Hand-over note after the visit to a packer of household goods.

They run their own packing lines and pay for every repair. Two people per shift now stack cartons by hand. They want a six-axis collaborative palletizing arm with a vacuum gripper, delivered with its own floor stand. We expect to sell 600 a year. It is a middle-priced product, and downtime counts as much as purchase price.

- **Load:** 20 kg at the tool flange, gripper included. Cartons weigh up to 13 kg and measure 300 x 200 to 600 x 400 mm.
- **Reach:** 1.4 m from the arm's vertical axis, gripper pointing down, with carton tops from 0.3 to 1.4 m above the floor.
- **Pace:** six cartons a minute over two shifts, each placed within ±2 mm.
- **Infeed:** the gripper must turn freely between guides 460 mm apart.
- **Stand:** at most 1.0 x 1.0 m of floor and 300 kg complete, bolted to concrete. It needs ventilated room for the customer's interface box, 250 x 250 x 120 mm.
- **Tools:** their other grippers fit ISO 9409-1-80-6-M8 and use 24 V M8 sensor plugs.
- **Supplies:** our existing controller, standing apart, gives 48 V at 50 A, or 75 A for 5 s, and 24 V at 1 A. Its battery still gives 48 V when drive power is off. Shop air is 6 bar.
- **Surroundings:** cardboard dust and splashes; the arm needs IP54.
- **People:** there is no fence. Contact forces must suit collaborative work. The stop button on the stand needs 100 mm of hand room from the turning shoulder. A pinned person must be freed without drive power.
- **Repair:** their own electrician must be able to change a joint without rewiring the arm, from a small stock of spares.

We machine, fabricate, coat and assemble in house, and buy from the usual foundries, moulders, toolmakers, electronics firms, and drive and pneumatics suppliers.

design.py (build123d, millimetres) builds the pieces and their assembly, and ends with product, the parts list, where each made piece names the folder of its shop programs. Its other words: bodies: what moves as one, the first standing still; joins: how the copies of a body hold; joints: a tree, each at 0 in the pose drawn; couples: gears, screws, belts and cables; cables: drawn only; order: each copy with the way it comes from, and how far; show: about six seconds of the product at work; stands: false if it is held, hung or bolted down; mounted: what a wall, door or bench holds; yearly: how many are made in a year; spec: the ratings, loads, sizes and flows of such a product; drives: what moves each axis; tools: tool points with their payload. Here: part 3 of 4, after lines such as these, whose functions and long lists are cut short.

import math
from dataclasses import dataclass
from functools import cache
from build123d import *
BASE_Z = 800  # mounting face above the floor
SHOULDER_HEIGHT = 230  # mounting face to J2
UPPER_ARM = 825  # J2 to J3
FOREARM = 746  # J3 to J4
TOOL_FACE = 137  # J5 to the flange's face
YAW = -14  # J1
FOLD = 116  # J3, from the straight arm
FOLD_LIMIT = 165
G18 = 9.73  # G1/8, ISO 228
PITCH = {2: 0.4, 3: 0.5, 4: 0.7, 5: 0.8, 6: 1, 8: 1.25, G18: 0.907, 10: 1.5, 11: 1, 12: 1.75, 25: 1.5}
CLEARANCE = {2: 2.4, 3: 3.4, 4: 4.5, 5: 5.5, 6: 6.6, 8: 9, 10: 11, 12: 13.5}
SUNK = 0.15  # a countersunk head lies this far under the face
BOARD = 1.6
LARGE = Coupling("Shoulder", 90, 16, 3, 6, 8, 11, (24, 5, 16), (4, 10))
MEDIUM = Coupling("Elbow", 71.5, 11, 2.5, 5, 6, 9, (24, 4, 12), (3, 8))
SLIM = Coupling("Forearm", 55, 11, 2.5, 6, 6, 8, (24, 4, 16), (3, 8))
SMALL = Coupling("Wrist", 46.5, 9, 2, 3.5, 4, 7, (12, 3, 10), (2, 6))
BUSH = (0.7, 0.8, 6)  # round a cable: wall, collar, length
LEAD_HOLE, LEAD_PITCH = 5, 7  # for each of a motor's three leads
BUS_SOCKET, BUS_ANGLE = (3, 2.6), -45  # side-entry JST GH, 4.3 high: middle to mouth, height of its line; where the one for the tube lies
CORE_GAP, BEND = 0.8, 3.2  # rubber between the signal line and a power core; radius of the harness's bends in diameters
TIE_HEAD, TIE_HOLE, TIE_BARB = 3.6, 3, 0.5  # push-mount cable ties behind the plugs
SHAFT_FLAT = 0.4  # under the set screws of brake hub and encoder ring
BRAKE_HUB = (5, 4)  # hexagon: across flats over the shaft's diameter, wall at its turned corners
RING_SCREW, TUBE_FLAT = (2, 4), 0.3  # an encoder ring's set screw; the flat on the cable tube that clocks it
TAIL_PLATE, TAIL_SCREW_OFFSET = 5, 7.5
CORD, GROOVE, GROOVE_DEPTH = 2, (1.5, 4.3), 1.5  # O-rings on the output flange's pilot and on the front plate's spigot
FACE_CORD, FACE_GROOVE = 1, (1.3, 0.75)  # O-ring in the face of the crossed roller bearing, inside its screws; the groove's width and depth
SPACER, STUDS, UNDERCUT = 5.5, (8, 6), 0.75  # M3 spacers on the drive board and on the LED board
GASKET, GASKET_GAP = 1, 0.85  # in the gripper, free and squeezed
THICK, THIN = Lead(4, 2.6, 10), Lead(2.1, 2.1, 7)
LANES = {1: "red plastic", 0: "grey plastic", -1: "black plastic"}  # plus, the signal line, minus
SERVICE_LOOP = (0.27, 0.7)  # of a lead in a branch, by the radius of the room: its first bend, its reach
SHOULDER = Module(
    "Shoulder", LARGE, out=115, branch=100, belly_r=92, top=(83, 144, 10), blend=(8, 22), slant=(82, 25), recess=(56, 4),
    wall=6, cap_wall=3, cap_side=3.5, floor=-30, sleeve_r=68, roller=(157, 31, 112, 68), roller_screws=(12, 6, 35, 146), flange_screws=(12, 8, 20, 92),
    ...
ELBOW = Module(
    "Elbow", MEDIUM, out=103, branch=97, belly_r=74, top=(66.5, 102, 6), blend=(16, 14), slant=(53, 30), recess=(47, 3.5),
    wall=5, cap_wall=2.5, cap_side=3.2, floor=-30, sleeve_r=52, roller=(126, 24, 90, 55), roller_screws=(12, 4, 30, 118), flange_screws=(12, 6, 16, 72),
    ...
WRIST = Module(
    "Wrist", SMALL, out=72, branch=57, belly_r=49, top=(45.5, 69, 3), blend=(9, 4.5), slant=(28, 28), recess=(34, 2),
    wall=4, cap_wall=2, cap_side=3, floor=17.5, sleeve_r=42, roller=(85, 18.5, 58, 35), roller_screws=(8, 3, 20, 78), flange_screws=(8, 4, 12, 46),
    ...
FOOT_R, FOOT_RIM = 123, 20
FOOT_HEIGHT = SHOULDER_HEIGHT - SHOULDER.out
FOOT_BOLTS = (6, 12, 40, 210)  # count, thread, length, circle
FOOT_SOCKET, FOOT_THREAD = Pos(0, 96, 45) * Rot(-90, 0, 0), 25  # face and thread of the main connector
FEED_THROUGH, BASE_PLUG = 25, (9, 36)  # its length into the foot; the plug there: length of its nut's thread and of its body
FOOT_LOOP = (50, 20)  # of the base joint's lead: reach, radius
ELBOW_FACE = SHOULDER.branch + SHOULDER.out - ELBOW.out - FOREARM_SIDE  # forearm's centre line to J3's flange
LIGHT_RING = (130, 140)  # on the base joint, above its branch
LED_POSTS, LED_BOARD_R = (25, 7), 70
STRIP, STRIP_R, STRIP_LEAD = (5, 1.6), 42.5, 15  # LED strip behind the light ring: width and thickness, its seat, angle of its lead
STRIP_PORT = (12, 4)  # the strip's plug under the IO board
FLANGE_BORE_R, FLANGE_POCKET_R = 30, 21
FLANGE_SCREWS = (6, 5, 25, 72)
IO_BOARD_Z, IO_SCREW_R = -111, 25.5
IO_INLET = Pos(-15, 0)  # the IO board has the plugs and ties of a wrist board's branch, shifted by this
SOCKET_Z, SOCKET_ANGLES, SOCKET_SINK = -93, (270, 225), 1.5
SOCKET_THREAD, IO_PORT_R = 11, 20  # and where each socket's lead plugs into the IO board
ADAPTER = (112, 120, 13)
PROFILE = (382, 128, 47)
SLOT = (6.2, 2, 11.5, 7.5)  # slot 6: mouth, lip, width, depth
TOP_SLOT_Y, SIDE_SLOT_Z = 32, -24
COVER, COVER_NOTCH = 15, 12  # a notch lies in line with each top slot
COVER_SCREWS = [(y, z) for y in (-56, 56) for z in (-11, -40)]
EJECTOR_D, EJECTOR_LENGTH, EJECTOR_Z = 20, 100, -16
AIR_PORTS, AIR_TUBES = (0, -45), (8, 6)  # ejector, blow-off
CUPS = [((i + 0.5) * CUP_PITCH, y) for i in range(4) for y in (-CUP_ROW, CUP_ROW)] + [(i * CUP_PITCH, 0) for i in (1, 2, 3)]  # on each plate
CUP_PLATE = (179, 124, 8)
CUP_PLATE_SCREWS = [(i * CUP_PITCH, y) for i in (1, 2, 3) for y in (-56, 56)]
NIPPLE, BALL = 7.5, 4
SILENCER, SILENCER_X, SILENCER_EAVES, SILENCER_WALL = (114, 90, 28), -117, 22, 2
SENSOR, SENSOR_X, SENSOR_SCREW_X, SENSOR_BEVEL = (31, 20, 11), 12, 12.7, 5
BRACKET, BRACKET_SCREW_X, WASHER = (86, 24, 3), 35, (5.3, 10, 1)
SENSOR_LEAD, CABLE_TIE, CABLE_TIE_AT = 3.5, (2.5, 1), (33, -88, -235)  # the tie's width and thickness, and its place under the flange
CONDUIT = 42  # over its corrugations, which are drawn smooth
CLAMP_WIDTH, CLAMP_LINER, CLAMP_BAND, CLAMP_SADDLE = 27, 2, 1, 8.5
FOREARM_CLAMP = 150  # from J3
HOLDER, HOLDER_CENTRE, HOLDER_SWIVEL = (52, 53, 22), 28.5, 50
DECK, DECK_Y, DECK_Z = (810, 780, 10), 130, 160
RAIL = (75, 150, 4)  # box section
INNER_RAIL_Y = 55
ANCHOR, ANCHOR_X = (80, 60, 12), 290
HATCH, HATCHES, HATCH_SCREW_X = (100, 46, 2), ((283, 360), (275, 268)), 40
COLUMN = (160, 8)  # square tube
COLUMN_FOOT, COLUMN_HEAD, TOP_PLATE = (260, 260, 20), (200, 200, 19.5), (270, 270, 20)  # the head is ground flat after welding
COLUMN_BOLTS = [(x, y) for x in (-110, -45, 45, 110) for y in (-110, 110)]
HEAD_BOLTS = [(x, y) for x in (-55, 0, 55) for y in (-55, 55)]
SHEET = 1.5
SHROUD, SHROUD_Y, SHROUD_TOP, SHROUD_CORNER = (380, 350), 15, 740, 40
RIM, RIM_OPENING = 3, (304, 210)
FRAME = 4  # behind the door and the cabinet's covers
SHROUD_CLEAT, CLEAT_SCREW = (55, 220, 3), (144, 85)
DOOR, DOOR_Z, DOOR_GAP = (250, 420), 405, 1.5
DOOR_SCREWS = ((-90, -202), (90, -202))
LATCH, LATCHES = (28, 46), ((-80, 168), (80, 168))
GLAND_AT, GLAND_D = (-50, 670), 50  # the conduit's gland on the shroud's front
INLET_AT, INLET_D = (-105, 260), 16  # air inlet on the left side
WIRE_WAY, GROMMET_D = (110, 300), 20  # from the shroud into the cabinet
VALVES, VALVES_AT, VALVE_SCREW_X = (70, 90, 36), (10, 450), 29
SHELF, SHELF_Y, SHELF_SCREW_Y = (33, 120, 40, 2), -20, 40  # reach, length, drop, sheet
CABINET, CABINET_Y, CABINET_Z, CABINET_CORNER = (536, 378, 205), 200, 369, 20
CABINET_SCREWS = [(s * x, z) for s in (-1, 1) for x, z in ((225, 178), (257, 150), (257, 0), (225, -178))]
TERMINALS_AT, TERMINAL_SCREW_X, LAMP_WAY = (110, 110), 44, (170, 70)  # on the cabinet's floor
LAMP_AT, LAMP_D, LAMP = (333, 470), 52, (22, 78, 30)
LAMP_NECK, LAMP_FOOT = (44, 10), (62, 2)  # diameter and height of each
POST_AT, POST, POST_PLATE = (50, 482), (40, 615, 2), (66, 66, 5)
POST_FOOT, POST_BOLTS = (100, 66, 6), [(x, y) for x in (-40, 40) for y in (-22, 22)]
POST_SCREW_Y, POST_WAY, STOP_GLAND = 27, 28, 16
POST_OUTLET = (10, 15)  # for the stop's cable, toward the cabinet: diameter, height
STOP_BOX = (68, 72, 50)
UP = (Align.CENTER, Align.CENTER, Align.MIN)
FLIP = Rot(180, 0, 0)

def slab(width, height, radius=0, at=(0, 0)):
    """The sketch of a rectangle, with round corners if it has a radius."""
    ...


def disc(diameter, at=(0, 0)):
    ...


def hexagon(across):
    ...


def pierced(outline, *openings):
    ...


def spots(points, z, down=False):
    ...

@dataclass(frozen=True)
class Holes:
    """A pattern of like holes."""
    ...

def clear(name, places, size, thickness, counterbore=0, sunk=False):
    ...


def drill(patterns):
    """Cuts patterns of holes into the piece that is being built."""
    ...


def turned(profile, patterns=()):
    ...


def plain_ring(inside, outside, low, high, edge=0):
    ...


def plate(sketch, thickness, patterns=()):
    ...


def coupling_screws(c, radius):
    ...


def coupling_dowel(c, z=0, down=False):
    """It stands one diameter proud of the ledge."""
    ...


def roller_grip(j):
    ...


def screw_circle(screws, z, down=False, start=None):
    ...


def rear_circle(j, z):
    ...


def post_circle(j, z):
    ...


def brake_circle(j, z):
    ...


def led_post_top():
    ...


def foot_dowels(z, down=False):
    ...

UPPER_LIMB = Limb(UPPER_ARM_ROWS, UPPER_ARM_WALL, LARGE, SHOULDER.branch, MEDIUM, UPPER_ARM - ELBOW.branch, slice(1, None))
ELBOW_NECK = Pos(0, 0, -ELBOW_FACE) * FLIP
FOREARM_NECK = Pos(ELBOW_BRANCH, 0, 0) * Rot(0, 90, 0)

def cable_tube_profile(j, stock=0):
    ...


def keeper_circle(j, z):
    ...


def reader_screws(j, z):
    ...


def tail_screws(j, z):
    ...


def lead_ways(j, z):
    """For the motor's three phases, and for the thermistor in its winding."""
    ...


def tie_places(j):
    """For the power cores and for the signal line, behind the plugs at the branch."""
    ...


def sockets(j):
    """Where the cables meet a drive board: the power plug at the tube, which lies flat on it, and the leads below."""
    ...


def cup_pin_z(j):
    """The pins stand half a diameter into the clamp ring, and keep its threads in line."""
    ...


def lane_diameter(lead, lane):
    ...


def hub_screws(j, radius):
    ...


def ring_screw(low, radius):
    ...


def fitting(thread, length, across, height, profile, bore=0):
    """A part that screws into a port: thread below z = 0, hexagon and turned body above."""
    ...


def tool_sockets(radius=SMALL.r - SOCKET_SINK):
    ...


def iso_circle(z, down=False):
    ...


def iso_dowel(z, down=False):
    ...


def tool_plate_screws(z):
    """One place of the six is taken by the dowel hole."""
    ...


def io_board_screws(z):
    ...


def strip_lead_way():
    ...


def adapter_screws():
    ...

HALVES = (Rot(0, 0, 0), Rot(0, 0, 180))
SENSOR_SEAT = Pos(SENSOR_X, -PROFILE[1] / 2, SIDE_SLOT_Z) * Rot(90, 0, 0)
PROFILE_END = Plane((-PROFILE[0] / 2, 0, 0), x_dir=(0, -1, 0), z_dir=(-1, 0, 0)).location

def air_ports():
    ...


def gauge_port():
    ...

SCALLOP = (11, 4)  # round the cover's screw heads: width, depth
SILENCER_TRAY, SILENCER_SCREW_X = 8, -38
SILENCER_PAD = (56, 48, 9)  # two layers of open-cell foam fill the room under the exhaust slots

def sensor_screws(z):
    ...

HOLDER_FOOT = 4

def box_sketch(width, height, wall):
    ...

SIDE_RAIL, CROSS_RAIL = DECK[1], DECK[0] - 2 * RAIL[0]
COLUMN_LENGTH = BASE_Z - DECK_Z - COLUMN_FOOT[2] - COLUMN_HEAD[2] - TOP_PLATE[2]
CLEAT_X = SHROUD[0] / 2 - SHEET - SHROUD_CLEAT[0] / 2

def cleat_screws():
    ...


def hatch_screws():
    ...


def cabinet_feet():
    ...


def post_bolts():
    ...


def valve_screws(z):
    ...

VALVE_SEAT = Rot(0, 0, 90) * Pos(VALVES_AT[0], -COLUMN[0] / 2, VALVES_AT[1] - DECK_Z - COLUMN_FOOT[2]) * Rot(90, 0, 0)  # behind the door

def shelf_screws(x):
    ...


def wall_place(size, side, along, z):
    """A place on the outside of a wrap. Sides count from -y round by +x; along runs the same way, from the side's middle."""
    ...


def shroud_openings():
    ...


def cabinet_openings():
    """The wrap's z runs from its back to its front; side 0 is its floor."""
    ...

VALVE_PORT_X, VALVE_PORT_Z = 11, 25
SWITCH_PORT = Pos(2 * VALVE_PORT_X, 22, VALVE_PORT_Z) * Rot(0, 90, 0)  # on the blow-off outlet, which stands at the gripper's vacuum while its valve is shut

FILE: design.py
def make_valve_block():
    """Two valves on one manifold: outlets on top, supply below, coils in front."""
    width, height, depth = VALVES
    with BuildPart() as block:
        extrude(slab(width, height, 2), 8)
        extrude(slab(44, height, 1), depth)
        extrude([slab(19, 28, 2, (x, 20)) for x in (-VALVE_PORT_X, VALVE_PORT_X)], depth + 20)
        outlets = [Holes("push-in outlet", [Pos(side * VALVE_PORT_X, height / 2, VALVE_PORT_Z) * Rot(-90, 0, 0)], tube, 14, flat=True) for side, tube in zip((-1, 1), AIR_TUBES)]
        drill([clear("screws", valve_screws(8), 4, 8), *outlets, Holes("gauge port", [SWITCH_PORT], G18, 8, flat=True),
               Holes("push-in supply", [Pos(0, -height / 2, VALVE_PORT_Z) * Rot(90, 0, 0)], AIR_TUBES[0], 14, flat=True)])
    return block.part


def make_vacuum_switch():
    return fitting(G18, 6, 14, 5, [(6.5, 5), (6.5, 6), (8, 6), (8, 30, 1), (0, 30)])


def make_conduit_gland():
    return fitting(GLAND_D, 12, 58, 8, [(27, 8), (27, 34, 2), (0, 34)], CONDUIT + 0.5)


def make_air_inlet():
    return fitting(INLET_D, 20, 19, 5, [(7, 5), (7, 14), (0, 14)], 8)


def make_station_socket():
    """M12 A-coded, IEC 61076-2-101."""
    return fitting(INLET_D, 9, 19, 4, [(6, 4), (6, 16, 0.5), (4.2, 16), (4.2, 7), (0, 7)])


def make_stop_gland():
    return fitting(STOP_GLAND, 8, 19, 5, [(9, 5), (9, 21, 3), (0, 21)], 5)


def make_lock_nut(thread, across):
    return plate(pierced(hexagon(across), disc(thread)), 5)


def post_outlet():
    return Pos(0, -POST[0] / 2, POST_OUTLET[1]) * Rot(90, 0, 0)


def stop_post_holes():
    return [Holes("cable's outlet", [post_outlet()], POST_OUTLET[0], POST[2] + 1)]


def make_stop_post():
    return plate(box_sketch(POST[0], POST[0], POST[2]), POST[1], stop_post_holes())


def post_screws(z, down=False):
    return spots([(0, -POST_SCREW_Y), (0, POST_SCREW_Y)], z, down)


def post_plate_sketch():
    return pierced(slab(*POST_PLATE[:2], 4), disc(POST_WAY), *(place * disc(CLEARANCE[4]) for place in post_screws(0)))


def make_post_plate():
    return plate(post_plate_sketch(), POST_PLATE[2])


def post_foot_sketch():
    return pierced(slab(*POST_FOOT[:2], 4), disc(POST_WAY), *(disc(CLEARANCE[6], at) for at in POST_BOLTS))


def make_post_foot():
    return plate(post_foot_sketch(), POST_FOOT[2])


def make_stop_box():
    with BuildPart() as box:
        Box(*STOP_BOX, align=UP)
        fillet(box.edges().filter_by(Axis.X).group_by(Axis.Z)[-1].sort_by(Axis.Y)[0], 18)
        extrude([place * disc(4) for place in post_screws(0)], 9, mode=Mode.SUBTRACT)
        extrude(disc(STOP_GLAND), 15, mode=Mode.SUBTRACT)
    return box.part


def make_stop_collar():
    z = STOP_BOX[2]
    return turned([(0, z), (27, z), (27, z + 8, 2), (0, z + 8)])


def make_stop_button():
    return turned([(r, STOP_BOX[2] + z) for r, z in ((0, 8), (11, 8), (11, 13), (20, 13), (20, 19), (14, 22), (0, 23))])


def make_lamp_base():
    (foot, low), (neck, high) = LAMP_FOOT, LAMP_NECK
    return turned([(0, -8), (4, -8, 0.6), (4, 0), (foot / 2, 0), (foot / 2, low, 0.5), (neck / 2, low), (neck / 2, high), (LAMP_D / 2, high, 1),
                   (LAMP_D / 2, LAMP[0]), (0, LAMP[0])])


def make_lamp_lens():
    return plain_ring(LAMP_D - 5, LAMP_D, LAMP[0], sum(LAMP[:2]))


def make_lamp_top():
    return turned([(0, sum(LAMP[:2])), (LAMP_D / 2, sum(LAMP[:2])), (LAMP_D / 2 - 1, sum(LAMP), 2), (0, sum(LAMP))])


# ================================================================ where everything sits, and in what order it goes there
PLACES, JOINS, BODIES = {}, [], {"station": []}
TOP, BELOW = (0, 0, 1), (0, 0, -1)


def point(frame, x=0, y=0, z=0):
    return [round(v, 3) for v in (frame * Pos(x, y, z)).position]


def direction(frame, way=TOP):
    return [round(v, 6) for v in (frame * Pos(*way)).position - frame.position]


def copy_of(piece, place, body):
    PLACES.setdefault(piece, []).append(place)
    name = f"{piece}-{len(PLACES[piece])}"
    BODIES.setdefault(body, []).append(name)
    return name


def copies(piece, shape):
    return [place * shape for place in PLACES[piece]]


class Bench:
    """A group that is built aside. Pieces are placed in its frame and belong to its body, unless a step says otherwise."""

    def __init__(self, name, frame, body):
        self.name, self.frame, self.body, self.steps = name, frame, body, []

    def unit(self, parts, at=Pos(), way=TOP, travel=60):
        names = [copy_of(piece, self.frame * at, body or self.body) for piece, body in parts.items()]
        self.steps.append({"put": names, "from": direction(self.frame * at, way), "travel": travel})
        return names

    def put(self, piece, at=Pos(), way=TOP, travel=60, join=()):
        name, = self.unit({piece: None}, at, way, travel)
        JOINS.extend([name, other, join[0]] for other in join[1:])
        return name

    def each(self, piece, places, travel=40, join=(), way=TOP):
        batches = {}
        for place in places:
            batches.setdefault(tuple(direction(self.frame * place, way)), []).append(copy_of(piece, self.frame * place, self.body))
        self.steps += [{"put": names, "from": list(along), "travel": travel} for along, names in batches.items()]
        names = [name for batch in batches.values() for name in batch]
        JOINS.extend([name, other, join[0]] for name in names for other in join[1:])
        return names

    def screws(self, kind, size, length, places, travel=0):
        sink = Pos(0, 0, -SUNK if kind == "Sunk" else 0)
        return self.each(f"{kind} screw M{size}x{length}", [place * sink for place in places], travel or length + 2)

    def set_screws(self, size, length, tips):
        return self.each(f"Set screw M{size}x{length}", [tip * Pos(0, 0, length) for tip in tips], length + 4)

    def take(self, group, way=TOP, travel=60):
        self.steps += [{"group": group.name, "steps": group.steps}, {"put": ["@" + group.name], "from": direction(group.frame, way), "travel": travel}]

    def by_way_of(self, *moves, **more):
        """The last step's way, from its place outward, where it isn't straight."""
        self.steps[-1] = {"put": self.steps[-1]["put"], "path": [list(move) for move in moves], **more}

    def at(self, frame, body):
        """The same group, seen from another frame and body."""
        other = Bench(self.name, frame, body)
        other.steps = self.steps
        return other


STATION = Bench("station", Pos(), "station")
FOOT = Pos(0, 0, BASE_Z)
J1 = FOOT * Pos(0, 0, SHOULDER_HEIGHT) * Rot(0, 0, YAW)
J2 = J1 * SHOULDER.neck * Pos(0, 0, SHOULDER.out) * Rot(0, 0, 180)
J3 = J2 * Pos(UPPER_ARM, 0, 0) * Rot(0, 0, 180)
KNEE = J3 * Pos(0, 0, -ELBOW.out - ELBOW_FACE) * Rot(0, 0, FOLD - 180) * FLIP
J4 = KNEE * Pos(FOREARM, 0, 0) * Rot(0, 0, 180)
J5 = J4 * Pos(0, 0, -WRIST.out - WRIST.branch) * Rot(0, 0, FOLD + 90) * Rot(0, -90, 0)
J6 = J5 * Pos(0, 0, -WRIST.out - WRIST.branch) * Rot(0, 0, -90) * Rot(0, -90, 0)
TOOL = J6 * Rot(0, 0, -90 - YAW)
GRIPPER = TOOL * Pos(0, 0, -TOOL_FACE - ADAPTER[2])
UPPER_TUBE, FORE_TUBE = J2 * Rot(0, 90, 0), KNEE * Rot(0, 90, 0)

# name: module, its frame, the body of its housing, the neck that takes its output, that neck's body, degrees a second
AXES = {"base": (SHOULDER, J1, "turret", FOOT * Pos(0, 0, FOOT_HEIGHT), "station", 120),
        "shoulder": (SHOULDER, J2, "upper arm", J1 * SHOULDER.neck, "turret", 120),
        "elbow": (ELBOW, J3, "upper arm", KNEE * ELBOW_NECK, "forearm", 150),
        "wrist 1": (WRIST, J4, "forearm", J5 * WRIST.neck, "inner wrist", 180),
        "wrist 2": (WRIST, J5, "inner wrist", J6 * WRIST.neck, "outer wrist", 180),
        "wrist 3": (WRIST, J6, "outer wrist", TOOL * Pos(0, 0, -WRIST.out), "tool", 180)}
JOINTS, COUPLES, DRIVES, HOUSINGS, BOARDS = [], [], [], {}, {}


def fit_bearing(bench, name, z, inner_body, outer_body, way):
    return bench.unit({f"{name} inner ring": inner_body, f"{name} outer ring": outer_body}, Pos(0, 0, z), way, 80)


def build_cartridge(axis):
    """Rotor, front plate and gear. All pressing is done with the shaft's free end on the anvil; the wave generator goes last, turning, into the meshed splines."""
    j, frame, body, neck, driven, _ = AXES[axis]
    size, spinning = j.name, f"{axis} rotor"
    front = Bench(f"{axis} front plate", frame, body)
    front.put(f"{size} shaft seal", way=BELOW, join=("press", front.put(f"{size} front plate")))
    front.put(f"{size} front O-ring", Pos(0, 0, j.bulkhead + sum(GROOVE) / 2))

    rotor = Bench(f"{axis} rotor set", frame, spinning)
    shaft = rotor.put(f"{size} rotor shaft")
    rotor.put(f"{size} tube seal", way=BELOW, join=("press", shaft))
    rotor.put(f"{size} rotor", way=BELOW, travel=90, join=("glue", shaft))
    inner, _ = fit_bearing(rotor, f"{size} rotor bearing", j.front_bearing, spinning, body, BELOW)
    JOINS.append([inner, shaft, "press"])
    rotor.at(frame, body).put(f"{size} wave spring", way=BELOW)
    rotor.take(front, BELOW)
    rotor.put(f"{size} wave generator", way=BELOW, join=("press", shaft))

    cartridge = Bench(f"{axis} cartridge", neck * Pos(0, 0, j.out), driven)
    cup = cartridge.put(f"{size} flexspline")
    cartridge.each("Dowel {}x{}".format(*j.cup_pins[1:3]), screw_circle(j.cup_pins, cup_pin_z(j), start=0), join=("press", cup), way=BELOW)
    cartridge.put(f"{size} clamp ring", Pos(0, 0, j.cup_top))
    cartridge.screws("Cap", *j.keepers, keeper_circle(j, j.cup_top + j.cup[4]), 60)
    cartridge.at(frame, body).put(f"{size} circular spline")
    cartridge.take(rotor)
    return cartridge

def build_module(axis):
    j, frame, body, neck, driven, speed = AXES[axis]
    size, output_frame, spinning = j.name, neck * Pos(0, 0, j.out), f"{axis} rotor"
    module = Bench(f"{axis} module", frame, body)
    output, shaft_side, tube_side = module.at(output_frame, driven), module.at(frame, spinning), module.at(frame, driven)
    housing = module.put(f"{size} housing")
    stator = module.put(f"{size} stator", travel=130, join=("glue", housing))
    module.take(build_cartridge(axis), BELOW, 200)
    magnets, cam, cup = (last(f"{size} {part}") for part in ("rotor", "wave generator", "flexspline"))
    module.screws("Cap", *j.spline_screws[1:3], screw_circle(j.spline_screws, j.teeth, True))

    # The rear bearing locates the rotor both ways: its inner ring between shoulder and snap ring, its outer ring between rear plate and brake.
    rear_plate = module.put(f"{size} rear plate", travel=100)
    module.each(f"Cable bush {LEAD_HOLE}", lead_ways(j, j.rear_top), join=("glue", rear_plate))
    module.screws("Cap", *j.rear_screws[1:], rear_circle(j, j.rear_top))
    fit_bearing(module, f"{size} rotor bearing", j.rear_bearing, spinning, body, TOP)
    shaft_side.put(f"{size} snap ring", join=("snap", last(f"{size} rotor shaft")))
    flat = j.journal[0] / 2 - SHAFT_FLAT
    shaft_side.put(f"{size} brake hub")
    shaft_side.set_screws(j.brake[3], BRAKE_HUB[1], hub_screws(j, flat))
    module.unit({f"{size} brake": body, f"{size} brake disc": spinning}, travel=90)
    module.screws("Cap", 3, j.brake[2], brake_circle(j, j.brake_top))

    roller = Bench(f"{axis} output bearing", frame, body)
    roller.steps.append({"put": [copy_of(f"{size} crossed roller inner ring", output_frame, driven), copy_of(f"{size} crossed roller outer ring", frame, body)]})
    roller.put(f"{size} bearing O-ring", Pos(0, 0, j.shoulder - FACE_GROOVE[1] / 2))
    module.take(roller, BELOW)
    output.screws("Cap", *j.cup_screws[1:3], screw_circle(j.cup_screws, j.cup_seat, True))
    module.screws("Cap", *j.roller_screws[1:3], screw_circle(j.roller_screws, j.shoulder - roller_grip(j), True))
    hub = Bench(f"{axis} output flange", output_frame, driven)
    flange = hub.put(f"{size} output flange")
    hub.put(f"{size} O-ring", Pos(0, 0, j.race + sum(GROOVE) / 2))
    tube = hub.at(frame, driven).put(f"{size} cable tube", join=("glue", flange))
    hub.put(f"Cable bush {j.tube_bore:g}", Pos(0, 0, -j.out) * FLIP, join=("glue", flange))
    module.take(hub, BELOW, 220)
    output.screws("Cap", *j.flange_screws[1:3], screw_circle(j.flange_screws, j.flange_screws[1] + 0.5 - j.out, True, 0))

    shaft_side.put(f"{size} motor encoder ring")
    shaft_side.set_screws(*RING_SCREW, ring_screw(j.motor_ring, flat))
    tube_side.put(f"{size} tube snap ring", join=("snap", tube))
    module.put(f"{size} encoder reader")
    module.screws("Cap", 2, 6, reader_screws(j, j.reader + BOARD))
    # The step from the reader's face to the snap ring is gauged, and the shim chosen to suit; so the air gap holds within 0.05, whatever the stack.
    tube_side.put(f"{size} encoder shim")
    tube_side.put(f"{size} output encoder ring")
    tube_side.set_screws(*RING_SCREW, ring_screw(j.output_ring, j.tube[0] / 2 - TUBE_FLAT))
    tail = Bench(f"{axis} tail plate", frame, body)
    tail_plate = tail.put(f"{size} tail plate")
    _, outer = fit_bearing(tail, f"{size} tail bearing", j.tail, driven, body, BELOW)
    JOINS.append([outer, tail_plate, "glue"])  # the inner ring slides on the tube, so the plate lifts off
    tail.put(f"{size} thermal pad", Pos(0, 0, j.tail + TAIL_PLATE), join=("glue", tail_plate))
    module.take(tail)
    module.screws("Button", 3, 10, tail_screws(j, j.tail + TAIL_PLATE))
    output.put(f"Cable bush {j.tube_bore:g}", Pos(0, 0, cable_tube_profile(j)[-1][1]), join=("glue", tube))
    board = module.put(f"{size} drive board", Pos(0, 0, j.board_z))
    module.each(f"Spacer M3x{LED_POSTS[0] if axis == 'base' else j.post}+{STUDS[0]}", post_circle(j, j.board_z + BOARD))
    # Here on the bench the module gets its own lead: the bare ends go up the open tube, get their plugs, and the split grip is shut round them.
    # The far end hangs out of the flange with its plugs on, so a module is fitted or changed by plugs alone.
    module.put(f"{size} harness grip", j.face, join=("press", board))
    HOUSINGS[axis], BOARDS[axis] = housing, board

    housing_leads = axis not in ("base", "shoulder")
    on, moves = (body, driven) if housing_leads else (driven, body)
    hinge = {"type": "hinge", "at": point(frame), "axis": direction(frame)}
    JOINTS.append({"name": axis, "on": on, "moves": moves, **hinge, "range": [-FOLD_LIMIT - FOLD, FOLD_LIMIT - FOLD] if axis == "elbow" else [-360, 360]})
    JOINTS.append({"name": spinning, "on": body, "moves": spinning, **hinge})
    COUPLES.append({"follows": spinning, "drive": axis, "ratio": -j.gear[1] if housing_leads else j.gear[1], "between": [cam, cup], "unit": True})
    DRIVES.append({"joint": axis, "by": [stator, magnets], "rated": j.gear[2], "peak": j.gear[3], "speed": speed, "brake": True})
    return module


def tie_down(bench, j, face, board):
    for piece, place in zip((f"{j.name} core tie", f"Line tie {j.leads[1].line}"), tie_places(j)):
        bench.put(piece, face * place, join=("snap", board))


def close_module(axis):
    """The lead in the branch was passed up beside the board as its coupling was shut; now it is plugged in and tied down. A cap comes off again when its badge is peeled."""
    j, frame, body, *_ = AXES[axis]
    module, housing, lit = STATION.at(frame, body), HOUSINGS[axis], axis == "base"
    top, post_top = j.top[1], j.post_top
    tie_down(module, j, j.face, BOARDS[axis])
    module.put(f"{j.name} cap gasket", j.seam.location, direction(Rot(0, j.slant[1], 0)), 120, ("glue", housing))
    if lit:
        top, post_top = LIGHT_RING[1] + j.cap_wall, led_post_top()
        module.put("LED board", Pos(0, 0, j.board_z + BOARD + LED_POSTS[0]))
        module.each(f"Spacer M3x{LED_POSTS[1]}+{STUDS[1]}", post_circle(j, j.board_z + 2 * BOARD + LED_POSTS[0]))
        hood = Bench("base cap", frame, body)  # bonded with clear sealant
        ring = hood.put("Base light ring", join=("glue", hood.put("Base skirt")))
        cap = hood.put("Base lid", join=("glue", ring))
        module.take(hood, travel=120)
    else:
        cap = module.put(f"{j.name} cap", travel=120)
    module.screws("Button", 3, 6, post_circle(j, post_top + j.cap_wall - 0.5), 30)
    module.put(f"{j.name} badge", Pos(0, 0, top - j.recess[1]), join=("glue", cap))


def last(piece):
    return f"{piece}-{len(PLACES[piece])}"


def pin_neck(bench, c, neck, body, owner):
    bench.at(neck, body).each("Dowel {}x{}".format(*c.dowel), coupling_dowel(c, c.dowel[0] - c.dowel[1]), join=("press", owner))


def couple(c, neck, body, group=STATION):
    bench = group.at(neck, body)
    bench.screws("Sunk", *c.screws[1:], coupling_screws(c, c.neck_r))
    # The ring is endless: it waits stretched on the link, and is then rolled over the screws
    bench.steps.append({"put": [copy_of(f"{c.name} seam ring", neck, body)], "in_place": "opened"})


def mount_module(axis, carrier):
    j, _, _, neck, driven, _ = AXES[axis]
    pin_neck(STATION, j.coupling, neck, driven, carrier)
    STATION.take(build_module(axis))
    couple(j.coupling, neck, driven)


def hang_module(axis):
    j, frame, body, *_ = AXES[axis]
    module = build_module(axis)
    pin_neck(module, j.coupling, frame * j.neck, body, HOUSINGS[axis])
    STATION.take(module, (-1, 0, 0), 30)
    couple(j.coupling, frame * j.neck, body)


def clamp_on(c, frame, body, travel, swivel=90):
    """A band clamp with its conduit holder; gives the frame in the holder's eye."""
    bench = STATION.at(frame, body)
    _, liner = bench.unit({f"{c.name} band clamp": None, f"{c.name} clamp liner": None}, travel=travel)
    JOINS.append([liner, "Forearm-1" if c is SLIM else "Upper arm-1", "clamp"])
    seat = Pos(c.r + CLAMP_SADDLE, 0, 0) * Rot(0, 90, 0) * Rot(0, 0, swivel)
    bench.put("Conduit holder", seat, travel=20)
    bench.screws("Button", 6, 8, [seat * Pos(0, 0, HOLDER_FOOT)])
    return frame * seat * Pos(0, 0, HOLDER_CENTRE)


CABINET_FRAME = Pos(0, CABINET_Y + CABINET[2], CABINET_Z) * Rot(90, 0, 0)
CABINET_FLOOR = CABINET_Z - CABINET[1] / 2
SHROUD_FRAME = Pos(0, SHROUD_Y, DECK_Z)
COLUMN_FRAME = Pos(0, 0, DECK_Z + COLUMN_FOOT[2])
POST_FRAME = Pos(*POST_AT, DECK_Z + POST_FOOT[2])
STOP_FRAME = POST_FRAME * Pos(0, 0, POST[1] + POST_PLATE[2])


def on_shroud(opening):
    return SHROUD_FRAME * wall_place(SHROUD, *shroud_openings()[opening][:3])


def build_plinth():
    under, rail_z = DECK_Z - DECK[2], RAIL[1] / 2
    frame = Bench("plinth", Pos(), "station")  # MIG, stitched
    deck = frame.put("Deck", Pos(0, 0, under))
    sides = [Pos(side * (DECK[0] - RAIL[0]) / 2, DECK_Y + SIDE_RAIL / 2, rail_z) * Rot(90, 0, 0) for side in (-1, 1)]
    frame.each("Side rail", sides, join=("weld", deck), way=(0, -1, 0))
    edge = (DECK[1] - RAIL[0]) / 2
    rails = frame.each("Cross rail", [Pos(-CROSS_RAIL / 2, y, rail_z) * Plane.YZ.location for y in (DECK_Y - edge, -INNER_RAIL_Y, INNER_RAIL_Y, DECK_Y + edge)],
                       160, ("weld", deck, "Side rail-1", "Side rail-2"), (0, -1, 0))
    for side, rail in ((-1, rails[0]), (1, rails[-1])):
        frame.each("Anchor lug", spots([(x, DECK_Y + side * (DECK[1] + ANCHOR[1]) / 2) for x in (-ANCHOR_X, ANCHOR_X)], 0), join=("weld", rail), way=(0, side, 0))
    STATION.take(frame)
    for k, rail in enumerate(sides):
        STATION.each("Rail plug", [rail * FLIP, rail * Pos(0, 0, SIDE_RAIL)], join=("press", f"Side rail-{k + 1}"))  # ribs drawn bent flat
    STATION.each("Hatch", spots(HATCHES, DECK_Z))
    STATION.screws("Button", 6, 12, spots(hatch_screws(), DECK_Z + HATCH[2]))
    STATION.unit({"Signal lamp base": None, "Signal lamp lens": None, "Signal lamp top": None}, Pos(*LAMP_AT, DECK_Z))


def build_cabinet():
    box = Bench("cabinet", CABINET_FRAME, "station")  # TIG, stitched
    wrap = box.put("Cabinet wrap")
    box.put("Cabinet frame", Pos(0, 0, SHEET), BELOW, join=("weld", wrap))
    box.put("Cabinet frame", Pos(0, 0, CABINET[2] - SHEET - FRAME), join=("weld", wrap))
    box.put("Vent filter", wall_place(CABINET, *cabinet_openings()["filter"][:3]), join=("snap", wrap))
    box.put("Grommet", wall_place(CABINET, *cabinet_openings()["lamp"][:3]))
    socket = wall_place(CABINET, *cabinet_openings()["socket"][:3])
    box.put("Station socket", socket)
    box.put("Lock nut M16", socket * Pos(0, 0, -SHEET) * FLIP)
    floor = box.at(Pos(TERMINALS_AT[0], CABINET_Y + TERMINALS_AT[1], CABINET_FLOOR), "station")
    floor.put("Terminal strip", Pos(0, 0, SHEET), travel=30)
    floor.screws("Button", 4, 10, spots([(-TERMINAL_SCREW_X, 0), (TERMINAL_SCREW_X, 0)], 0, True))
    STATION.each("Cabinet foot", spots(cabinet_feet(), DECK_Z))
    STATION.take(box, (0, 1, 0))
    STATION.screws("Cap", 6, 30, spots(cabinet_feet(), CABINET_FLOOR + SHEET))
    STATION.by_way_of((0, 0, 80), (0, -CABINET[2], 0))
    front = STATION.at(CABINET_FRAME * Pos(0, 0, CABINET[2]), "station")
    front.put("Cabinet cover", Pos(0, 0, -SHEET))
    front.screws("Button", 4, 6, spots(CABINET_SCREWS, 0))
    front.put("Cabinet back", Pos(0, 0, -CABINET[2]), BELOW)  # the terminals are reached from here
    front.screws("Button", 4, 6, spots(CABINET_SCREWS, -CABINET[2], True))
    front.put("Grommet", Pos(WIRE_WAY[0], WIRE_WAY[1] - CABINET_Z))


def build_stop_post():
    post = Bench("stop post", POST_FRAME, "station")  # TIG
    tube = post.put("Stop post", join=("weld", post.put("Post foot", Pos(0, 0, -POST_FOOT[2]))))
    post.put("Post plate", Pos(0, 0, POST[1]), join=("weld", tube))
    post.put(f"Cable bush {POST_OUTLET[0]}", post_outlet(), join=("glue", tube))
    stop = Bench("stop", STOP_FRAME, "station")
    stop.unit({"Emergency stop box": None, "Emergency stop collar": None, "Emergency stop button": None})
    stop.put("Stop gland", FLIP)
    post.take(stop)
    post.screws("Button", 4, 12, post_screws(POST[1], True))
    STATION.take(post)
    STATION.screws("Button", 6, 12, spots(post_bolts(), DECK_Z + POST_FOOT[2]))


def build_column():
    column = Bench("column", COLUMN_FRAME, "station")  # MIG fillets all round
    foot = column.put("Column foot", Pos(0, 0, -COLUMN_FOOT[2]))
    tube = column.put("Column", join=("weld", foot))
    column.put("Column head", Pos(0, 0, COLUMN_LENGTH), join=("weld", tube))
    STATION.take(column)
    STATION.screws("Cap", 10, 30, spots(COLUMN_BOLTS, DECK_Z + COLUMN_FOOT[2]))

    shroud = Bench("shroud", Pos(), "station")  # TIG, stitched
    wrap = shroud.put("Shroud", SHROUD_FRAME)
    shroud.put("Door frame", on_shroud("door") * Pos(0, 0, -SHEET - FRAME), (0, 1, 0), 600, ("weld", wrap))
    shroud.each("Shroud cleat", [SHROUD_FRAME * half * Pos(CLEAT_X, 0, 0) for half in HALVES], join=("weld", wrap), way=BELOW)
    shroud.put("Shroud rim", Pos(0, 0, SHROUD_TOP - RIM), join=("weld", wrap))
    shroud.put("Grommet", on_shroud("wires"))
    for name, nut, opening in (("Conduit gland", "Lock nut M50", "gland"), ("Air inlet", "Lock nut M16", "inlet")):
        shroud.put(name, on_shroud(opening))
        shroud.put(nut, on_shroud(opening) * Pos(0, 0, -SHEET) * FLIP)
    STATION.take(shroud, travel=640)
    STATION.screws("Button", 6, 12, spots(cleat_screws(), DECK_Z + SHROUD_CLEAT[2]))
    STATION.by_way_of((0, 0, SHROUD_TOP))
    valves = STATION.at(COLUMN_FRAME * VALVE_SEAT, "station")  # reached through the door
    manifold = Bench("manifold", valves.frame, "station")
    manifold.put("Solenoid valve block")
    manifold.put("Vacuum switch", SWITCH_PORT)
    valves.take(manifold, travel=160)
    valves.screws("Cap", 4, 16, valve_screws(8), 160)
    door = Bench("door", on_shroud("door"), "station")
    door.each("Door latch", spots(LATCHES, 0), join=("snap", door.put("Door", Pos(0, 0, -SHEET))))
    STATION.take(door)
    STATION.by_way_of((0, 0, -8), (60, 0, 0), turn={"at": point(door.frame, y=DOOR[1] / 2, z=-SHEET), "axis": [0, 1, 0], "angle": -1})
    STATION.at(door.frame, "station").screws("Button", 4, 6, spots(DOOR_SCREWS, 0))

    top = STATION.at(FOOT * Pos(0, 0, -TOP_PLATE[2]), "station")
    top_plate = top.put("Top plate", way=(0, -1, 0), travel=TOP_PLATE[1])
    top.screws("Cap", 12, 25, spots(HEAD_BOLTS, TOP_PLATE[2] - 12.5))
    top.put("Cable shelf", way=(1, 0, 0))
    top.screws("Button", 6, 12, shelf_screws(TOP_PLATE[0] / 2 + SHELF[3]))
    top.each("Dowel 8x20", foot_dowels(TOP_PLATE[2] - 10), join=("press", top_plate))


def build_arm():
    base = STATION.at(FOOT, "station")
    base.put("Foot")
    base.screws("Cap", *FOOT_BOLTS[1:3], screw_circle(FOOT_BOLTS, FOOT_RIM + 1, start=0))
    base.put("Main connector", FOOT_SOCKET, travel=FEED_THROUGH + 10)
    base.put("Base plug", FOOT_SOCKET * Pos(0, 0, -FEED_THROUGH))  # on its lead, while the base joint hangs over the foot
    base.by_way_of((0, -40, 0), (0, 0, FOOT_HEIGHT))
    mount_module("base", last("Foot"))
    mount_module("shoulder", last("Shoulder housing"))
    pin_neck(STATION, LARGE, J2 * SHOULDER.neck, "upper arm", HOUSINGS["shoulder"])
    STATION.at(UPPER_TUBE, "upper arm").put("Upper arm")
    couple(LARGE, J2 * SHOULDER.neck, "upper arm")
    eyes = [clamp_on(LARGE, UPPER_TUBE * Pos(0, 0, UPPER_LIMB.low + LARGE.band) * Rot(0, 0, -90), "upper arm", 640),
            clamp_on(MEDIUM, UPPER_TUBE * Pos(0, 0, UPPER_LIMB.high - MEDIUM.band - CLAMP_WIDTH / 2) * Rot(0, 0, -90), "upper arm", 60)]
    hang_module("elbow")
    knee = Bench("knee", KNEE, "forearm")
    casting = knee.put("Elbow piece")
    for c, neck in ((MEDIUM, ELBOW_NECK), (SLIM, FOREARM_NECK)):
        pin_neck(knee, c, KNEE * neck, "forearm", casting)
    knee.at(FORE_TUBE, "forearm").put("Forearm")
    couple(SLIM, KNEE * FOREARM_NECK, "forearm", knee)
    STATION.take(knee)
    couple(MEDIUM, KNEE * ELBOW_NECK, "forearm")
    eyes.append(clamp_on(SLIM, FORE_TUBE * Pos(0, 0, FOREARM_CLAMP) * Rot(0, 0, 90), "forearm", 570, 90 + HOLDER_SWIVEL))
    for axis in ("wrist 1", "wrist 2", "wrist 3"):
        hang_module(axis)
    return eyes


IO_FACE = IO_INLET * Pos(0, 0, IO_BOARD_Z + BOARD)


def build_flange():
    """The tool plate comes last: it is held under the body while the leads are plugged into its open board."""
    body = Bench("flange body", TOOL, "tool")
    pin_neck(body, SMALL, TOOL * Pos(0, 0, -WRIST.out), "tool", body.put("Flange body"))
    body.each("Tool socket", tool_sockets())
    STATION.take(body, BELOW)
    couple(SMALL, TOOL * Pos(0, 0, -WRIST.out), "tool")
    flange = Bench("tool flange", TOOL, "tool")
    flange.put("Flange LED strip", join=("glue", flange.put("Tool plate")))
    board = flange.put("IO board", Pos(0, 0, IO_BOARD_Z))
    flange.screws("Button", 3, 6, io_board_screws(IO_BOARD_Z + BOARD))
    flange.put("Flange light ring", join=("glue", last("Tool plate")))
    tie_down(flange, WRIST, IO_FACE, board)
    STATION.take(flange, BELOW)
    STATION.at(TOOL, "tool").screws("Cap", *FLANGE_SCREWS[1:3], tool_plate_screws(6 - TOOL_FACE))
    for axis in AXES:
        close_module(axis)


COVER_SEAT = PROFILE_END * Pos(0, 0, GASKET_GAP)


def build_gripper():
    gripper = Bench("gripper", GRIPPER, "tool")
    profile = gripper.put("Gripper profile")
    gripper.put("Ejector", PROFILE_END * Pos(0, EJECTOR_Z) * FLIP, BELOW, 110)
    box_screws = [(SILENCER_X + SILENCER_SCREW_X, y) for y in (-TOP_SLOT_Y, TOP_SLOT_Y)]
    bracket_screws = [(x, 0) for x in (-BRACKET_SCREW_X, BRACKET_SCREW_X)]
    gripper.each("Slot nut", spots(adapter_screws() + box_screws, -SLOT[1]) + [SENSOR_SEAT * p for p in spots(bracket_screws, -SLOT[1])], 260, way=(-1, 0, 0))
    bite = (GASKET - GASKET_GAP) / 2
    for half, ports in zip(HALVES, (("Air fitting", "Short air fitting"), ("Port plug", "Port plug"))):
        end = gripper.at(GRIPPER * half * COVER_SEAT, "tool")
        end.put("End gasket", Pos(0, 0, bite - GASKET))
        end.put("End cover")
        end.screws("Cap", 5, 20, spots(COVER_SCREWS, COVER - SCALLOP[1]))
        for piece, place in zip((*ports, "Port plug"), (*air_ports(), gauge_port())):
            end.put(piece, place)
        under = gripper.at(GRIPPER * half * Pos(0, 0, -PROFILE[2] - GASKET_GAP - CUP_PLATE[2]), "tool")
        under.each("Valve ball", spots(CUPS, NIPPLE + math.sqrt((BALL / 2) ** 2 - 1.5 ** 2)), way=BELOW)
        under.put("Cup gasket", Pos(0, 0, CUP_PLATE[2] - bite), BELOW)
        under.put("Cup plate", way=BELOW)
        under.screws("Sunk", 4, 16, spots(CUP_PLATE_SCREWS, 0, True))
        for place in spots(CUPS, 0):
            under.unit({"Cup nipple": None, "Bellows cup": None}, place, BELOW)
    pad = gripper.put("Silencer pad", Pos(SILENCER_X, 0, 0), join=("glue", profile))
    gripper.put("Silencer pad", Pos(SILENCER_X, 0, SILENCER_PAD[2]), join=("glue", pad))
    gripper.put("Silencer box", Pos(SILENCER_X, 0, 0))
    gripper.screws("Cap", 5, 8, spots(box_screws, SILENCER_WALL))
    side = gripper.at(GRIPPER * SENSOR_SEAT, "tool")
    side.put("Sensor bracket")
    side.each("Washer M5", spots(bracket_screws, BRACKET[2]))
    side.screws("Cap", 5, 10, spots(bracket_screws, BRACKET[2] + WASHER[2]))
    side.put("Carton sensor", Pos(0, 0, BRACKET[2]))
    side.screws("Button", 3, 16, sensor_screws(BRACKET[2] + SENSOR[2]))

    adapter = Bench("adapter", GRIPPER, "tool")
    adapter.each("Dowel 8x16", iso_dowel(ADAPTER[2] - 8), join=("press", adapter.put("Adapter plate")))
    STATION.take(adapter, BELOW)
    tool = STATION.at(GRIPPER, "tool")
    tool.screws("Button", 8, 16, iso_circle(7, True))
    STATION.take(gripper, BELOW)
    for side in (-1, 1):
        tool.screws("Cap", 5, 12, spots([at for at in adapter_screws() if at[0] * side > 0], ADAPTER[2] - 7.5))
        tool.by_way_of((0, 0, 45), (side * 30, 0, 0), (0, -150, 0))
    STATION.at(TOOL, "tool").put("Sensor plug", tool_sockets()[0], travel=20)
    STATION.steps.append({"put": [copy_of("Cable tie", TOOL * Pos(*CABLE_TIE_AT), "tool")], "in_place": "tied"})


build_plinth()
build_cabinet()
build_stop_post()
build_column()
EYES = build_arm()
build_flange()
build_gripper()


# ================================================================ cables and hoses
def via(body, frame, at, way=None):
    return [body, point(frame, *at), *([direction(frame, Vector(way).normalized())] if way else [])]


def backwards(way):
    return [[body, at, *([-v for v in along] for along in rest)] for body, at, *rest in reversed(way)]


def cable(diameter, *ways, finish="black rubber"):
    return {"d": diameter, "finish": finish, "through": [step for way in ways for step in way]}


def up_the_tube(axis, lane, row):
    """From the output flange, where the three lines lie along `row`, loose through the cable tube, then through the grip to the module's own board.
    The plugs are left out"""
    j, frame, body, neck, driven, _ = AXES[axis]
    lead, (poles, level, length), face = j.leads[0], j.mates[0], frame * j.face
    x, bend = lane * math.copysign(lead.pitch, poles), BEND * lane_diameter(lead, lane)
    twist = Vector(poles, 0).get_signed_angle(Vector(direction(frame.inverse() * neck, row)), Vector(TOP))
    way = Vector(0, 1) if lane else Vector(1, 0).rotate(Axis.Z, BUS_ANGLE)
    end = (lane * poles / 2, j.plugs[0] + length, level) if lane else way * (j.bus[0] - BUS_SOCKET[0]) + Vector(0, 0, BUS_SOCKET[1])
    return [via(driven, neck, Vector(row) * lane * lead.pitch + Vector(0, 0, BUSH[2]), TOP),
            *(via(body, frame * Rot(0, 0, share * twist), (x, 0, j.board_z - share * (j.board_z + j.out))) for share in (0.75, 0.5, 0.25)),
            via(body, face, (x, 0, -BOARD), TOP), via(body, face, Vector(x, 0, bend - BOARD) + way * bend, way), via(body, face, end, way)]


def through_the_tie(j, lane, body, face):
    """From a socket at a board's branch side, level through its tie."""
    poles, level, length = j.mates[1]
    start = (j.plugs[1] - length, lane * poles / 2, level) if lane else (j.bus[1][0] + BUS_SOCKET[0], j.bus[1][1], BUS_SOCKET[1])
    held = (lane * poles / 2, level) if lane else (j.line_tie, BUS_SOCKET[1])
    end = (j.plugs[1] + (TIE_HEAD + CABLE_TIE[0]) / 2, *held)
    return [via(body, face, at, (1, 0, 0)) for at in (start, (j.plugs[1], *held), end)], end


def down_the_branch(axis, lane):
    """From the drive board's other sockets past the motor, and in a free loop round the branch to its axis."""
    j, frame, body, *_ = AXES[axis]
    lead, (turn, reach) = j.leads[1], (share * j.coupling.room_r for share in SERVICE_LOOP)
    tied, (x, y, level) = through_the_tie(j, lane, body, frame * j.face)
    aside, bend = lane * math.copysign(lead.pitch, j.mates[1][0]), BEND * lane_diameter(lead, lane)
    far, top = (j.drop, aside) if lane else (j.drop + lead.pitch, 2 * lead.pitch)  # the signal line crosses a core on its way to the middle
    loop = [((top, reach), BELOW), ((-turn, reach - turn - aside), (0, -1, 0)), ((aside - reach, 0), BELOW), ((aside - reach, -turn), BELOW),
            ((-reach / 2, aside - turn - reach / 2), (0, 1, 0)), ((-aside, -turn), TOP), ((-aside, -bend), TOP)]
    return [*tied, via(body, frame * j.face, (x + bend, y, level - bend), BELOW), via(body, frame, (x + bend, y, j.coupling.room_r + 2 * lead.core), BELOW),
            *(via(body, frame, (far, *at), way) for at, way in loop), via(body, frame, (far + bend, -aside, 0), (1, 0, 0))]


def round_the_foot(lane):
    """From the base plug in a free loop to the axis."""
    (reach, r), x, z, bend = FOOT_LOOP, lane * THICK.pitch, FOOT_SOCKET.position.Z, BEND * THICK.core
    loop = [((FOOT_SOCKET.position.Y - FEED_THROUGH - BASE_PLUG[1], z), (0, -1, 0)), ((-reach, z), (0, -1, 0)), ((-reach - r, z + r), TOP),
            ((-reach, z + 2 * r), (0, 1, 0)), ((-bend, z + 2 * r), (0, 1, 0)), ((0, z + 2 * r + bend), TOP)]
    return [via("station", FOOT, (x, *at), way) for at, way in loop]


def round_the_flange(lane):
    """From the IO board in two free folds to the axis."""
    tied, (x, y, level) = through_the_tie(WRIST, lane, "tool", TOOL * IO_FACE)
    (x, _, z), aside, r = point(IO_FACE, x, y, level), lane * THIN.pitch, BEND * THIN.core
    folds = [((x + r, y, z + r), TOP), ((x, y, z + 2 * r + (0 if lane else THIN.pitch)), (-1, 0, 0)), ((0, aside, z + 2 * r + (0 if lane else THIN.pitch)), (-1, 0, 0)),
             ((-x, aside, z + 2 * r), (-1, 0, 0)), ((-x - r, aside, z + 3 * r), TOP), ((-x, aside, z + 4 * r), (1, 0, 0)), ((-r, aside, z + 4 * r), (1, 0, 0)),
             ((0, aside, z + 5 * r), TOP)]
    return [*tied, *(via("tool", TOOL, *step) for step in folds)]


def harness(lane):
    """One of the harness's three lines, from the main connector to the IO board: each module's own lead, and one more through the upper arm.
    A lead is held only at its two boards. A full turn draws 2.5 mm of it into the tube at most, out of a loop that has 60 mm and more to give."""
    down, across = {axis: down_the_branch(axis, lane) for axis in AXES}, (0, -1, 0)
    links = [(THICK, round_the_foot(lane), up_the_tube("base", lane, (1, 0, 0))),
             (THICK, down["base"], up_the_tube("shoulder", lane, (0, 1, 0))),
             (THICK, down["shoulder"], [via("upper arm", J2, (UPPER_ARM / 2, 0, lane * THICK.pitch))], backwards(down["elbow"])),
             (THIN, down["wrist 1"], [via("forearm", KNEE, (55, lane * THIN.pitch, 0), (-1, 0, 0))], up_the_tube("elbow", lane, across)),
             (THIN, down["wrist 2"], up_the_tube("wrist 1", lane, across)),
             (THIN, down["wrist 3"], up_the_tube("wrist 2", lane, across)),
             (THIN, round_the_flange(lane), up_the_tube("wrist 3", lane, (0, 1, 0)))]
    return [cable(lane_diameter(lead, lane), *ways, finish=LANES[lane]) for lead, *ways in links]


def socket_lead(angle, diameter=2):
    """From a tool socket to the IO board, with a turn to spare."""
    r, top = BEND * diameter, IO_BOARD_Z + BOARD + 1
    fall = (SOCKET_Z - top - r) / 3
    turn = [((SMALL.r - SOCKET_SINK - 10, 0, SOCKET_Z), (-1, 0, 0)), ((IO_PORT_R - r, 0, SOCKET_Z), (-1, 0, 0)), ((IO_PORT_R - 2 * r, r, SOCKET_Z - fall), (0, 1, -0.4)),
            ((IO_PORT_R - r, 2 * r, SOCKET_Z - 2 * fall), (1, 0, -0.4)), ((IO_PORT_R, r, top + r), (0, -1, 0)), ((IO_PORT_R, 0, top), BELOW)]
    return cable(diameter, [via("tool", TOOL * Rot(0, 0, angle), *step) for step in turn], finish="grey plastic")


def leads(axis):
    """Motor phases, winding sensor, brake and encoder, each to its socket under the drive board."""
    j, frame, body, *_ = AXES[axis]
    at = sockets(j)
    ends = {name: [via(body, frame, (*at[name], j.board_z - 1), TOP)] for name in at}
    *phases, sensor = ([via(body, frame * way, (0, 0, z), TOP) for z in (0, j.rear + 1)] for way in lead_ways(j, j.windings))
    return [*(cable(j.lead[0], way, [via(body, frame, (at["motor"][0], -1.8 * k * j.lead[0], j.board_z - 1), TOP)], finish="orange plastic") for k, way in enumerate(phases, -1)),
            cable(1, sensor, ends["winding"], finish="white plastic"),
            cable(1.5, [via(body, frame, (at["brake"][0], 0.5 - j.brake[0] / 2, j.rear_top + 4), (0, -1, 0)), via(body, frame, (*at["brake"], j.rear_top + 9.5), TOP)],
                  ends["brake"], finish="red plastic"),
            cable(1, [via(body, frame, (at["encoder"][0], 1 - j.pillar_r, j.reader + BOARD / 2), (0, -1, 0))], ends["encoder"], finish="grey plastic")]


def conduit_way():
    gland = on_shroud("gland")
    floor, arm = Pos(), J1
    return [via("station", gland, (0, 0, 0), TOP), via("station", gland, (0, 0, 40), TOP),
            *(via("station", floor, at) for at in ((-5, -295, 672), (85, -312, 675), (158, -265, 679), (198, -215, 694), (220, -160, 733), (222, -90, 785))),
            via("turret", floor, (212, 10, 862)), via("upper arm", arm, (192, 118, -50)), via("upper arm", EYES[0], (0, 0, 0), (0, 1, 0)),
            *(via("upper arm", arm, at) for at in ((236, 125, 292), (257, 125, 417), (264, 122, 541), (254, 113, 622))),
            via("upper arm", EYES[1], (0, 0, 0), (0, 1, 0)),
            *(via("upper arm", arm, at) for at in ((180, 118, 800), (70, 135, 850), (-50, 100, 853))), via("forearm", arm, (-98, -20, 856)), via("forearm", arm, (-45, -115, 855)),
            via("forearm", EYES[2], (0, 0, 0), (0, 1, 0)),
            *(via("forearm", arm, at) for at in ((120, -226, 808), (222, -300, 748), (325, -400, 672), (409, -520, 590))),
            *(via("inner wrist", arm, at) for at in ((451, -640, 521), (444, -760, 471), (401, -850, 447))),
            *(via("outer wrist", arm, at) for at in ((332, -890, 450), (244, -900, 454))),
            *(via("tool", arm, at) for at in ((126, -890, 453), (48, -880, 436), (-7, -870, 404)))]


def air_tubes():
    valves, cover = COLUMN_FRAME * VALVE_SEAT, GRIPPER * COVER_SEAT
    tubes = [cable(8, [via("station", on_shroud("inlet"), (0, 0, -10), BELOW), via("station", Pos(), (COLUMN[0] / 2 - 10, *INLET_AT), (1, 0, 0)),
                       *(via("station", valves, (0, y - VALVES[1] / 2, VALVE_PORT_Z), (0, 1, 0)) for y in (-10, 10))], finish="blue plastic")]
    for side, port, diameter, depth in zip((-1, 1), air_ports(), (8, 6), (6, 0)):
        tubes.append(cable(diameter, [via("station", valves, (side * VALVE_PORT_X, VALVES[1] / 2 + y, VALVE_PORT_Z), (0, 1, 0)) for y in (-10, 10)],
                           [via("station", Pos(), (115, -60, 590 + 10 * side), (0, -1, 1)), via("station", on_shroud("gland"), (100, 5 * side, -52), (-1, 0, 0)),
                            via("station", on_shroud("gland"), (0, 0, -14), TOP)],
                           conduit_way(),  # the two tubes lie side by side in the conduit, and are drawn on its centre line
                           [via("tool", cover * port, (0, 0, 26), BELOW), via("tool", cover * port, (0, 0, depth), BELOW)], finish="black plastic"))
    return tubes

def station_wires():
    floor = Pos()

    def terminal(k):
        return [via("station", floor, (TERMINALS_AT[0] + 18.6 * k, CABINET_Y + TERMINALS_AT[1], CABINET_FLOOR + SHEET + 30), BELOW)]

    def through_wall(shift, lift=0):
        return [via("station", floor, (WIRE_WAY[0] + shift, y, WIRE_WAY[1] + lift), (0, 1, 0)) for y in (CABINET_Y - 18, CABINET_Y + 8)]

    def through_floor(side):
        x, y = LAMP_WAY[0] + 3 * side, CABINET_Y + LAMP_WAY[1]
        return [via("station", floor, (x, y - 20 * side, DECK_Z + 3), (0, side, 0)), via("station", floor, (x, y, CABINET_FLOOR + 2), TOP),
                via("station", floor, (x, y, CABINET_FLOOR + 40), TOP)]

    return [cable(5, [via("station", STOP_FRAME, (0, 0, 15), BELOW), via("station", POST_FRAME, (0, 6, POST_OUTLET[1] + 20), BELOW),
                      *(via("station", POST_FRAME * post_outlet(), (0, 0, z), TOP) for z in (-BUSH[2], 2)),
                      via("station", floor, (POST_AT[0] + 5, CABINET_Y + CABINET[2], DECK_Z + 3), (0.3, -1, 0))], through_floor(-1), terminal(-1)),
            cable(5, [via("station", COLUMN_FRAME * VALVE_SEAT, (VALVE_PORT_X + 9.5, 20, VALVES[2] + 10), (1, 0, 0)), via("station", floor, (130, 105, 400), BELOW)],
                  through_wall(3), terminal(0)),
            cable(3.5, [via("station", COLUMN_FRAME * VALVE_SEAT * SWITCH_PORT, (0, 0, 30), TOP), via("station", floor, (110, 100, 400), BELOW)],
                  through_wall(0, -4.5), terminal(-0.5)),
            cable(6, [via("station", CABINET_FRAME * wall_place(CABINET, *cabinet_openings()["socket"][:3]), (0, 0, -9), BELOW)], terminal(1.6)),
            cable(5, [via("station", floor, (LAMP_AT[0], LAMP_AT[1] - LAMP_D / 2, DECK_Z + 14), (0, -1, 0)), via("station", floor, (368, 330, DECK_Z + 4), (0.2, -1, 0)),
                      via("station", floor, (340, 215, DECK_Z + 4), (-1, -0.2, 0))], through_floor(1), terminal(1))]


def sensor_cable():
    out, back = (via("tool", TOOL * Pos(*CABLE_TIE_AT), (0, -way * SENSOR_LEAD / 2, 0), (way, 0, 0)) for way in (1, -1))
    down, loop, up = ([via("tool", TOOL, at) for at in way] for way in (
        [(-10, -92, -120), (-6, -93, -155), (3, -93, -199)], [(58, -91, -231), (71, -87, -215), (60, -80, -210)],
        [(5, -86, -244), (-50, -88, -257), (-74, -90, -238), (-68, -88, -200), (-45, -84, -168), (-24, -78, -155)]))
    corner = (SENSOR_BEVEL / 2 - SENSOR[0] / 2, 6 + (SENSOR[1] - SENSOR_BEVEL) / 2, BRACKET[2] + SENSOR[2] / 2)
    return cable(SENSOR_LEAD, [via("tool", TOOL * tool_sockets()[0], (0, 0, 32), TOP), *down, out, *loop, back, *up, via("tool", GRIPPER * SENSOR_SEAT, corner, (1, -0.7, 0))])


CABLES = [*(line for lane in LANES for line in harness(lane)),
          cable(1, [*(via("tool", TOOL * strip_lead_way(), (0, 0, z), BELOW) for z in (1, FLANGE_POCKET_R - STRIP_R)), via("tool", TOOL, (*STRIP_PORT, IO_BOARD_Z - 1), TOP)],
                finish="green plastic"),
          cable(2, [via("turret", J1, (*sockets(SHOULDER)["lamp"], SHOULDER.board_z + BOARD + z), TOP) for z in (1, LED_POSTS[0] - 1)], finish="green plastic"),
          *map(socket_lead, SOCKET_ANGLES),
          *(lead for axis in AXES for lead in leads(axis)), sensor_cable(), cable(CONDUIT, conduit_way(), finish="black plastic"), *air_tubes(), *station_wires()]

# ================================================================ list of pieces
GREY, WHITE, BLUE = "#b4b7bb", "#f1efec", "#12309b"
CAST, BAR, STEEL, SHEET_STEEL = "aluminium A356", "aluminium 6061-T6", "mild steel S235", "steel DC01"
PIECES = {}


def made(material, finish, *names):
    PIECES.update({name: {"folder": name.lower().replace(" ", "_"), "material": material, "finish": finish} for name in names})


def bought(what, material, finish, parts, **more):
    PIECES.update({name: {"bought": what, "material": material, "finish": finish, "grams": grams, **more} for name, grams in parts.items()})


def thread(size, place, length, male=False):
    return {"male": male, "d": size, "pitch": PITCH.get(size, 1.5), "from": point(place), "to": point(place, z=-length)}


def threads_of(holes):
    return [thread(holes.tap or holes.d, place, holes.thread or holes.depth) for place in holes.places]


made(CAST, f"{GREY} paint", "Foot", "Shoulder housing", "Elbow housing", "Upper arm")
made(CAST, f"{WHITE} paint", "Elbow piece", "Forearm", "Wrist housing")
made("PC-ABS", f"{WHITE} plastic", "Shoulder cap", "Elbow cap", "Base skirt", "Base lid")
made("PC-ABS", "#a4a5a5 plastic", "Wrist cap")
made("PC", f"{WHITE} plastic", "Shoulder badge", "Elbow badge")
made("PC", "#a4a5a5 plastic", "Wrist badge")
made("PC", "#7dffd0 plastic", "Base light ring", "Flange light ring")
made("rubber NBR", f"{BLUE} plastic", *(f"{c.name} seam ring" for c in (LARGE, MEDIUM, SLIM, SMALL)))
made("rubber NBR", "black rubber", "End gasket", "Cup gasket")
made("FR4", "green plastic", "LED board", "IO board")
made(BAR, "aluminium", "Flange body", "Tool plate", "Adapter plate", "Cup plate", "Top plate")
made(BAR, f"{BLUE} anodised", "End cover")
made("aluminium 6063-T6", "aluminium", "Gripper profile")
made("ABS", f"{BLUE} plastic", "Silencer box")
made("foam", "dark grey foam", "Silencer pad")
made("stainless steel 304", "stainless steel", "Sensor bracket")
made(STEEL, "#24282a paint", "Deck", "Side rail", "Cross rail", "Anchor lug", "Hatch", "Column foot", "Column", "Column head", "Stop post", "Post plate", "Post foot")
made(STEEL, f"{GREY} paint", "Door frame")
made(STEEL, f"{WHITE} paint", "Cabinet frame")
made(SHEET_STEEL, f"{GREY} paint", "Shroud", "Shroud rim", "Shroud cleat", "Door", "Cable shelf", "Cabinet cover")
made(SHEET_STEEL, f"{WHITE} paint", "Cabinet wrap", "Cabinet back")

# motor: N m, W; brake: N m; grams of the gear's three parts, the crossed roller bearing's two, stator and rotor, the brake, a rotor bearing's ring
RATINGS = {SHOULDER: ((5.6, 1870), 8, (900, 290, 510), (1900, 1650), (1150, 468), 900, 16),
           ELBOW: ((3, 1000), 4, (445, 178, 267), (950, 800), (560, 233), 470, 13),
           WRIST: ((0.75, 240), 1, (130, 56, 84), (340, 270), (193, 72), 125, 9)}
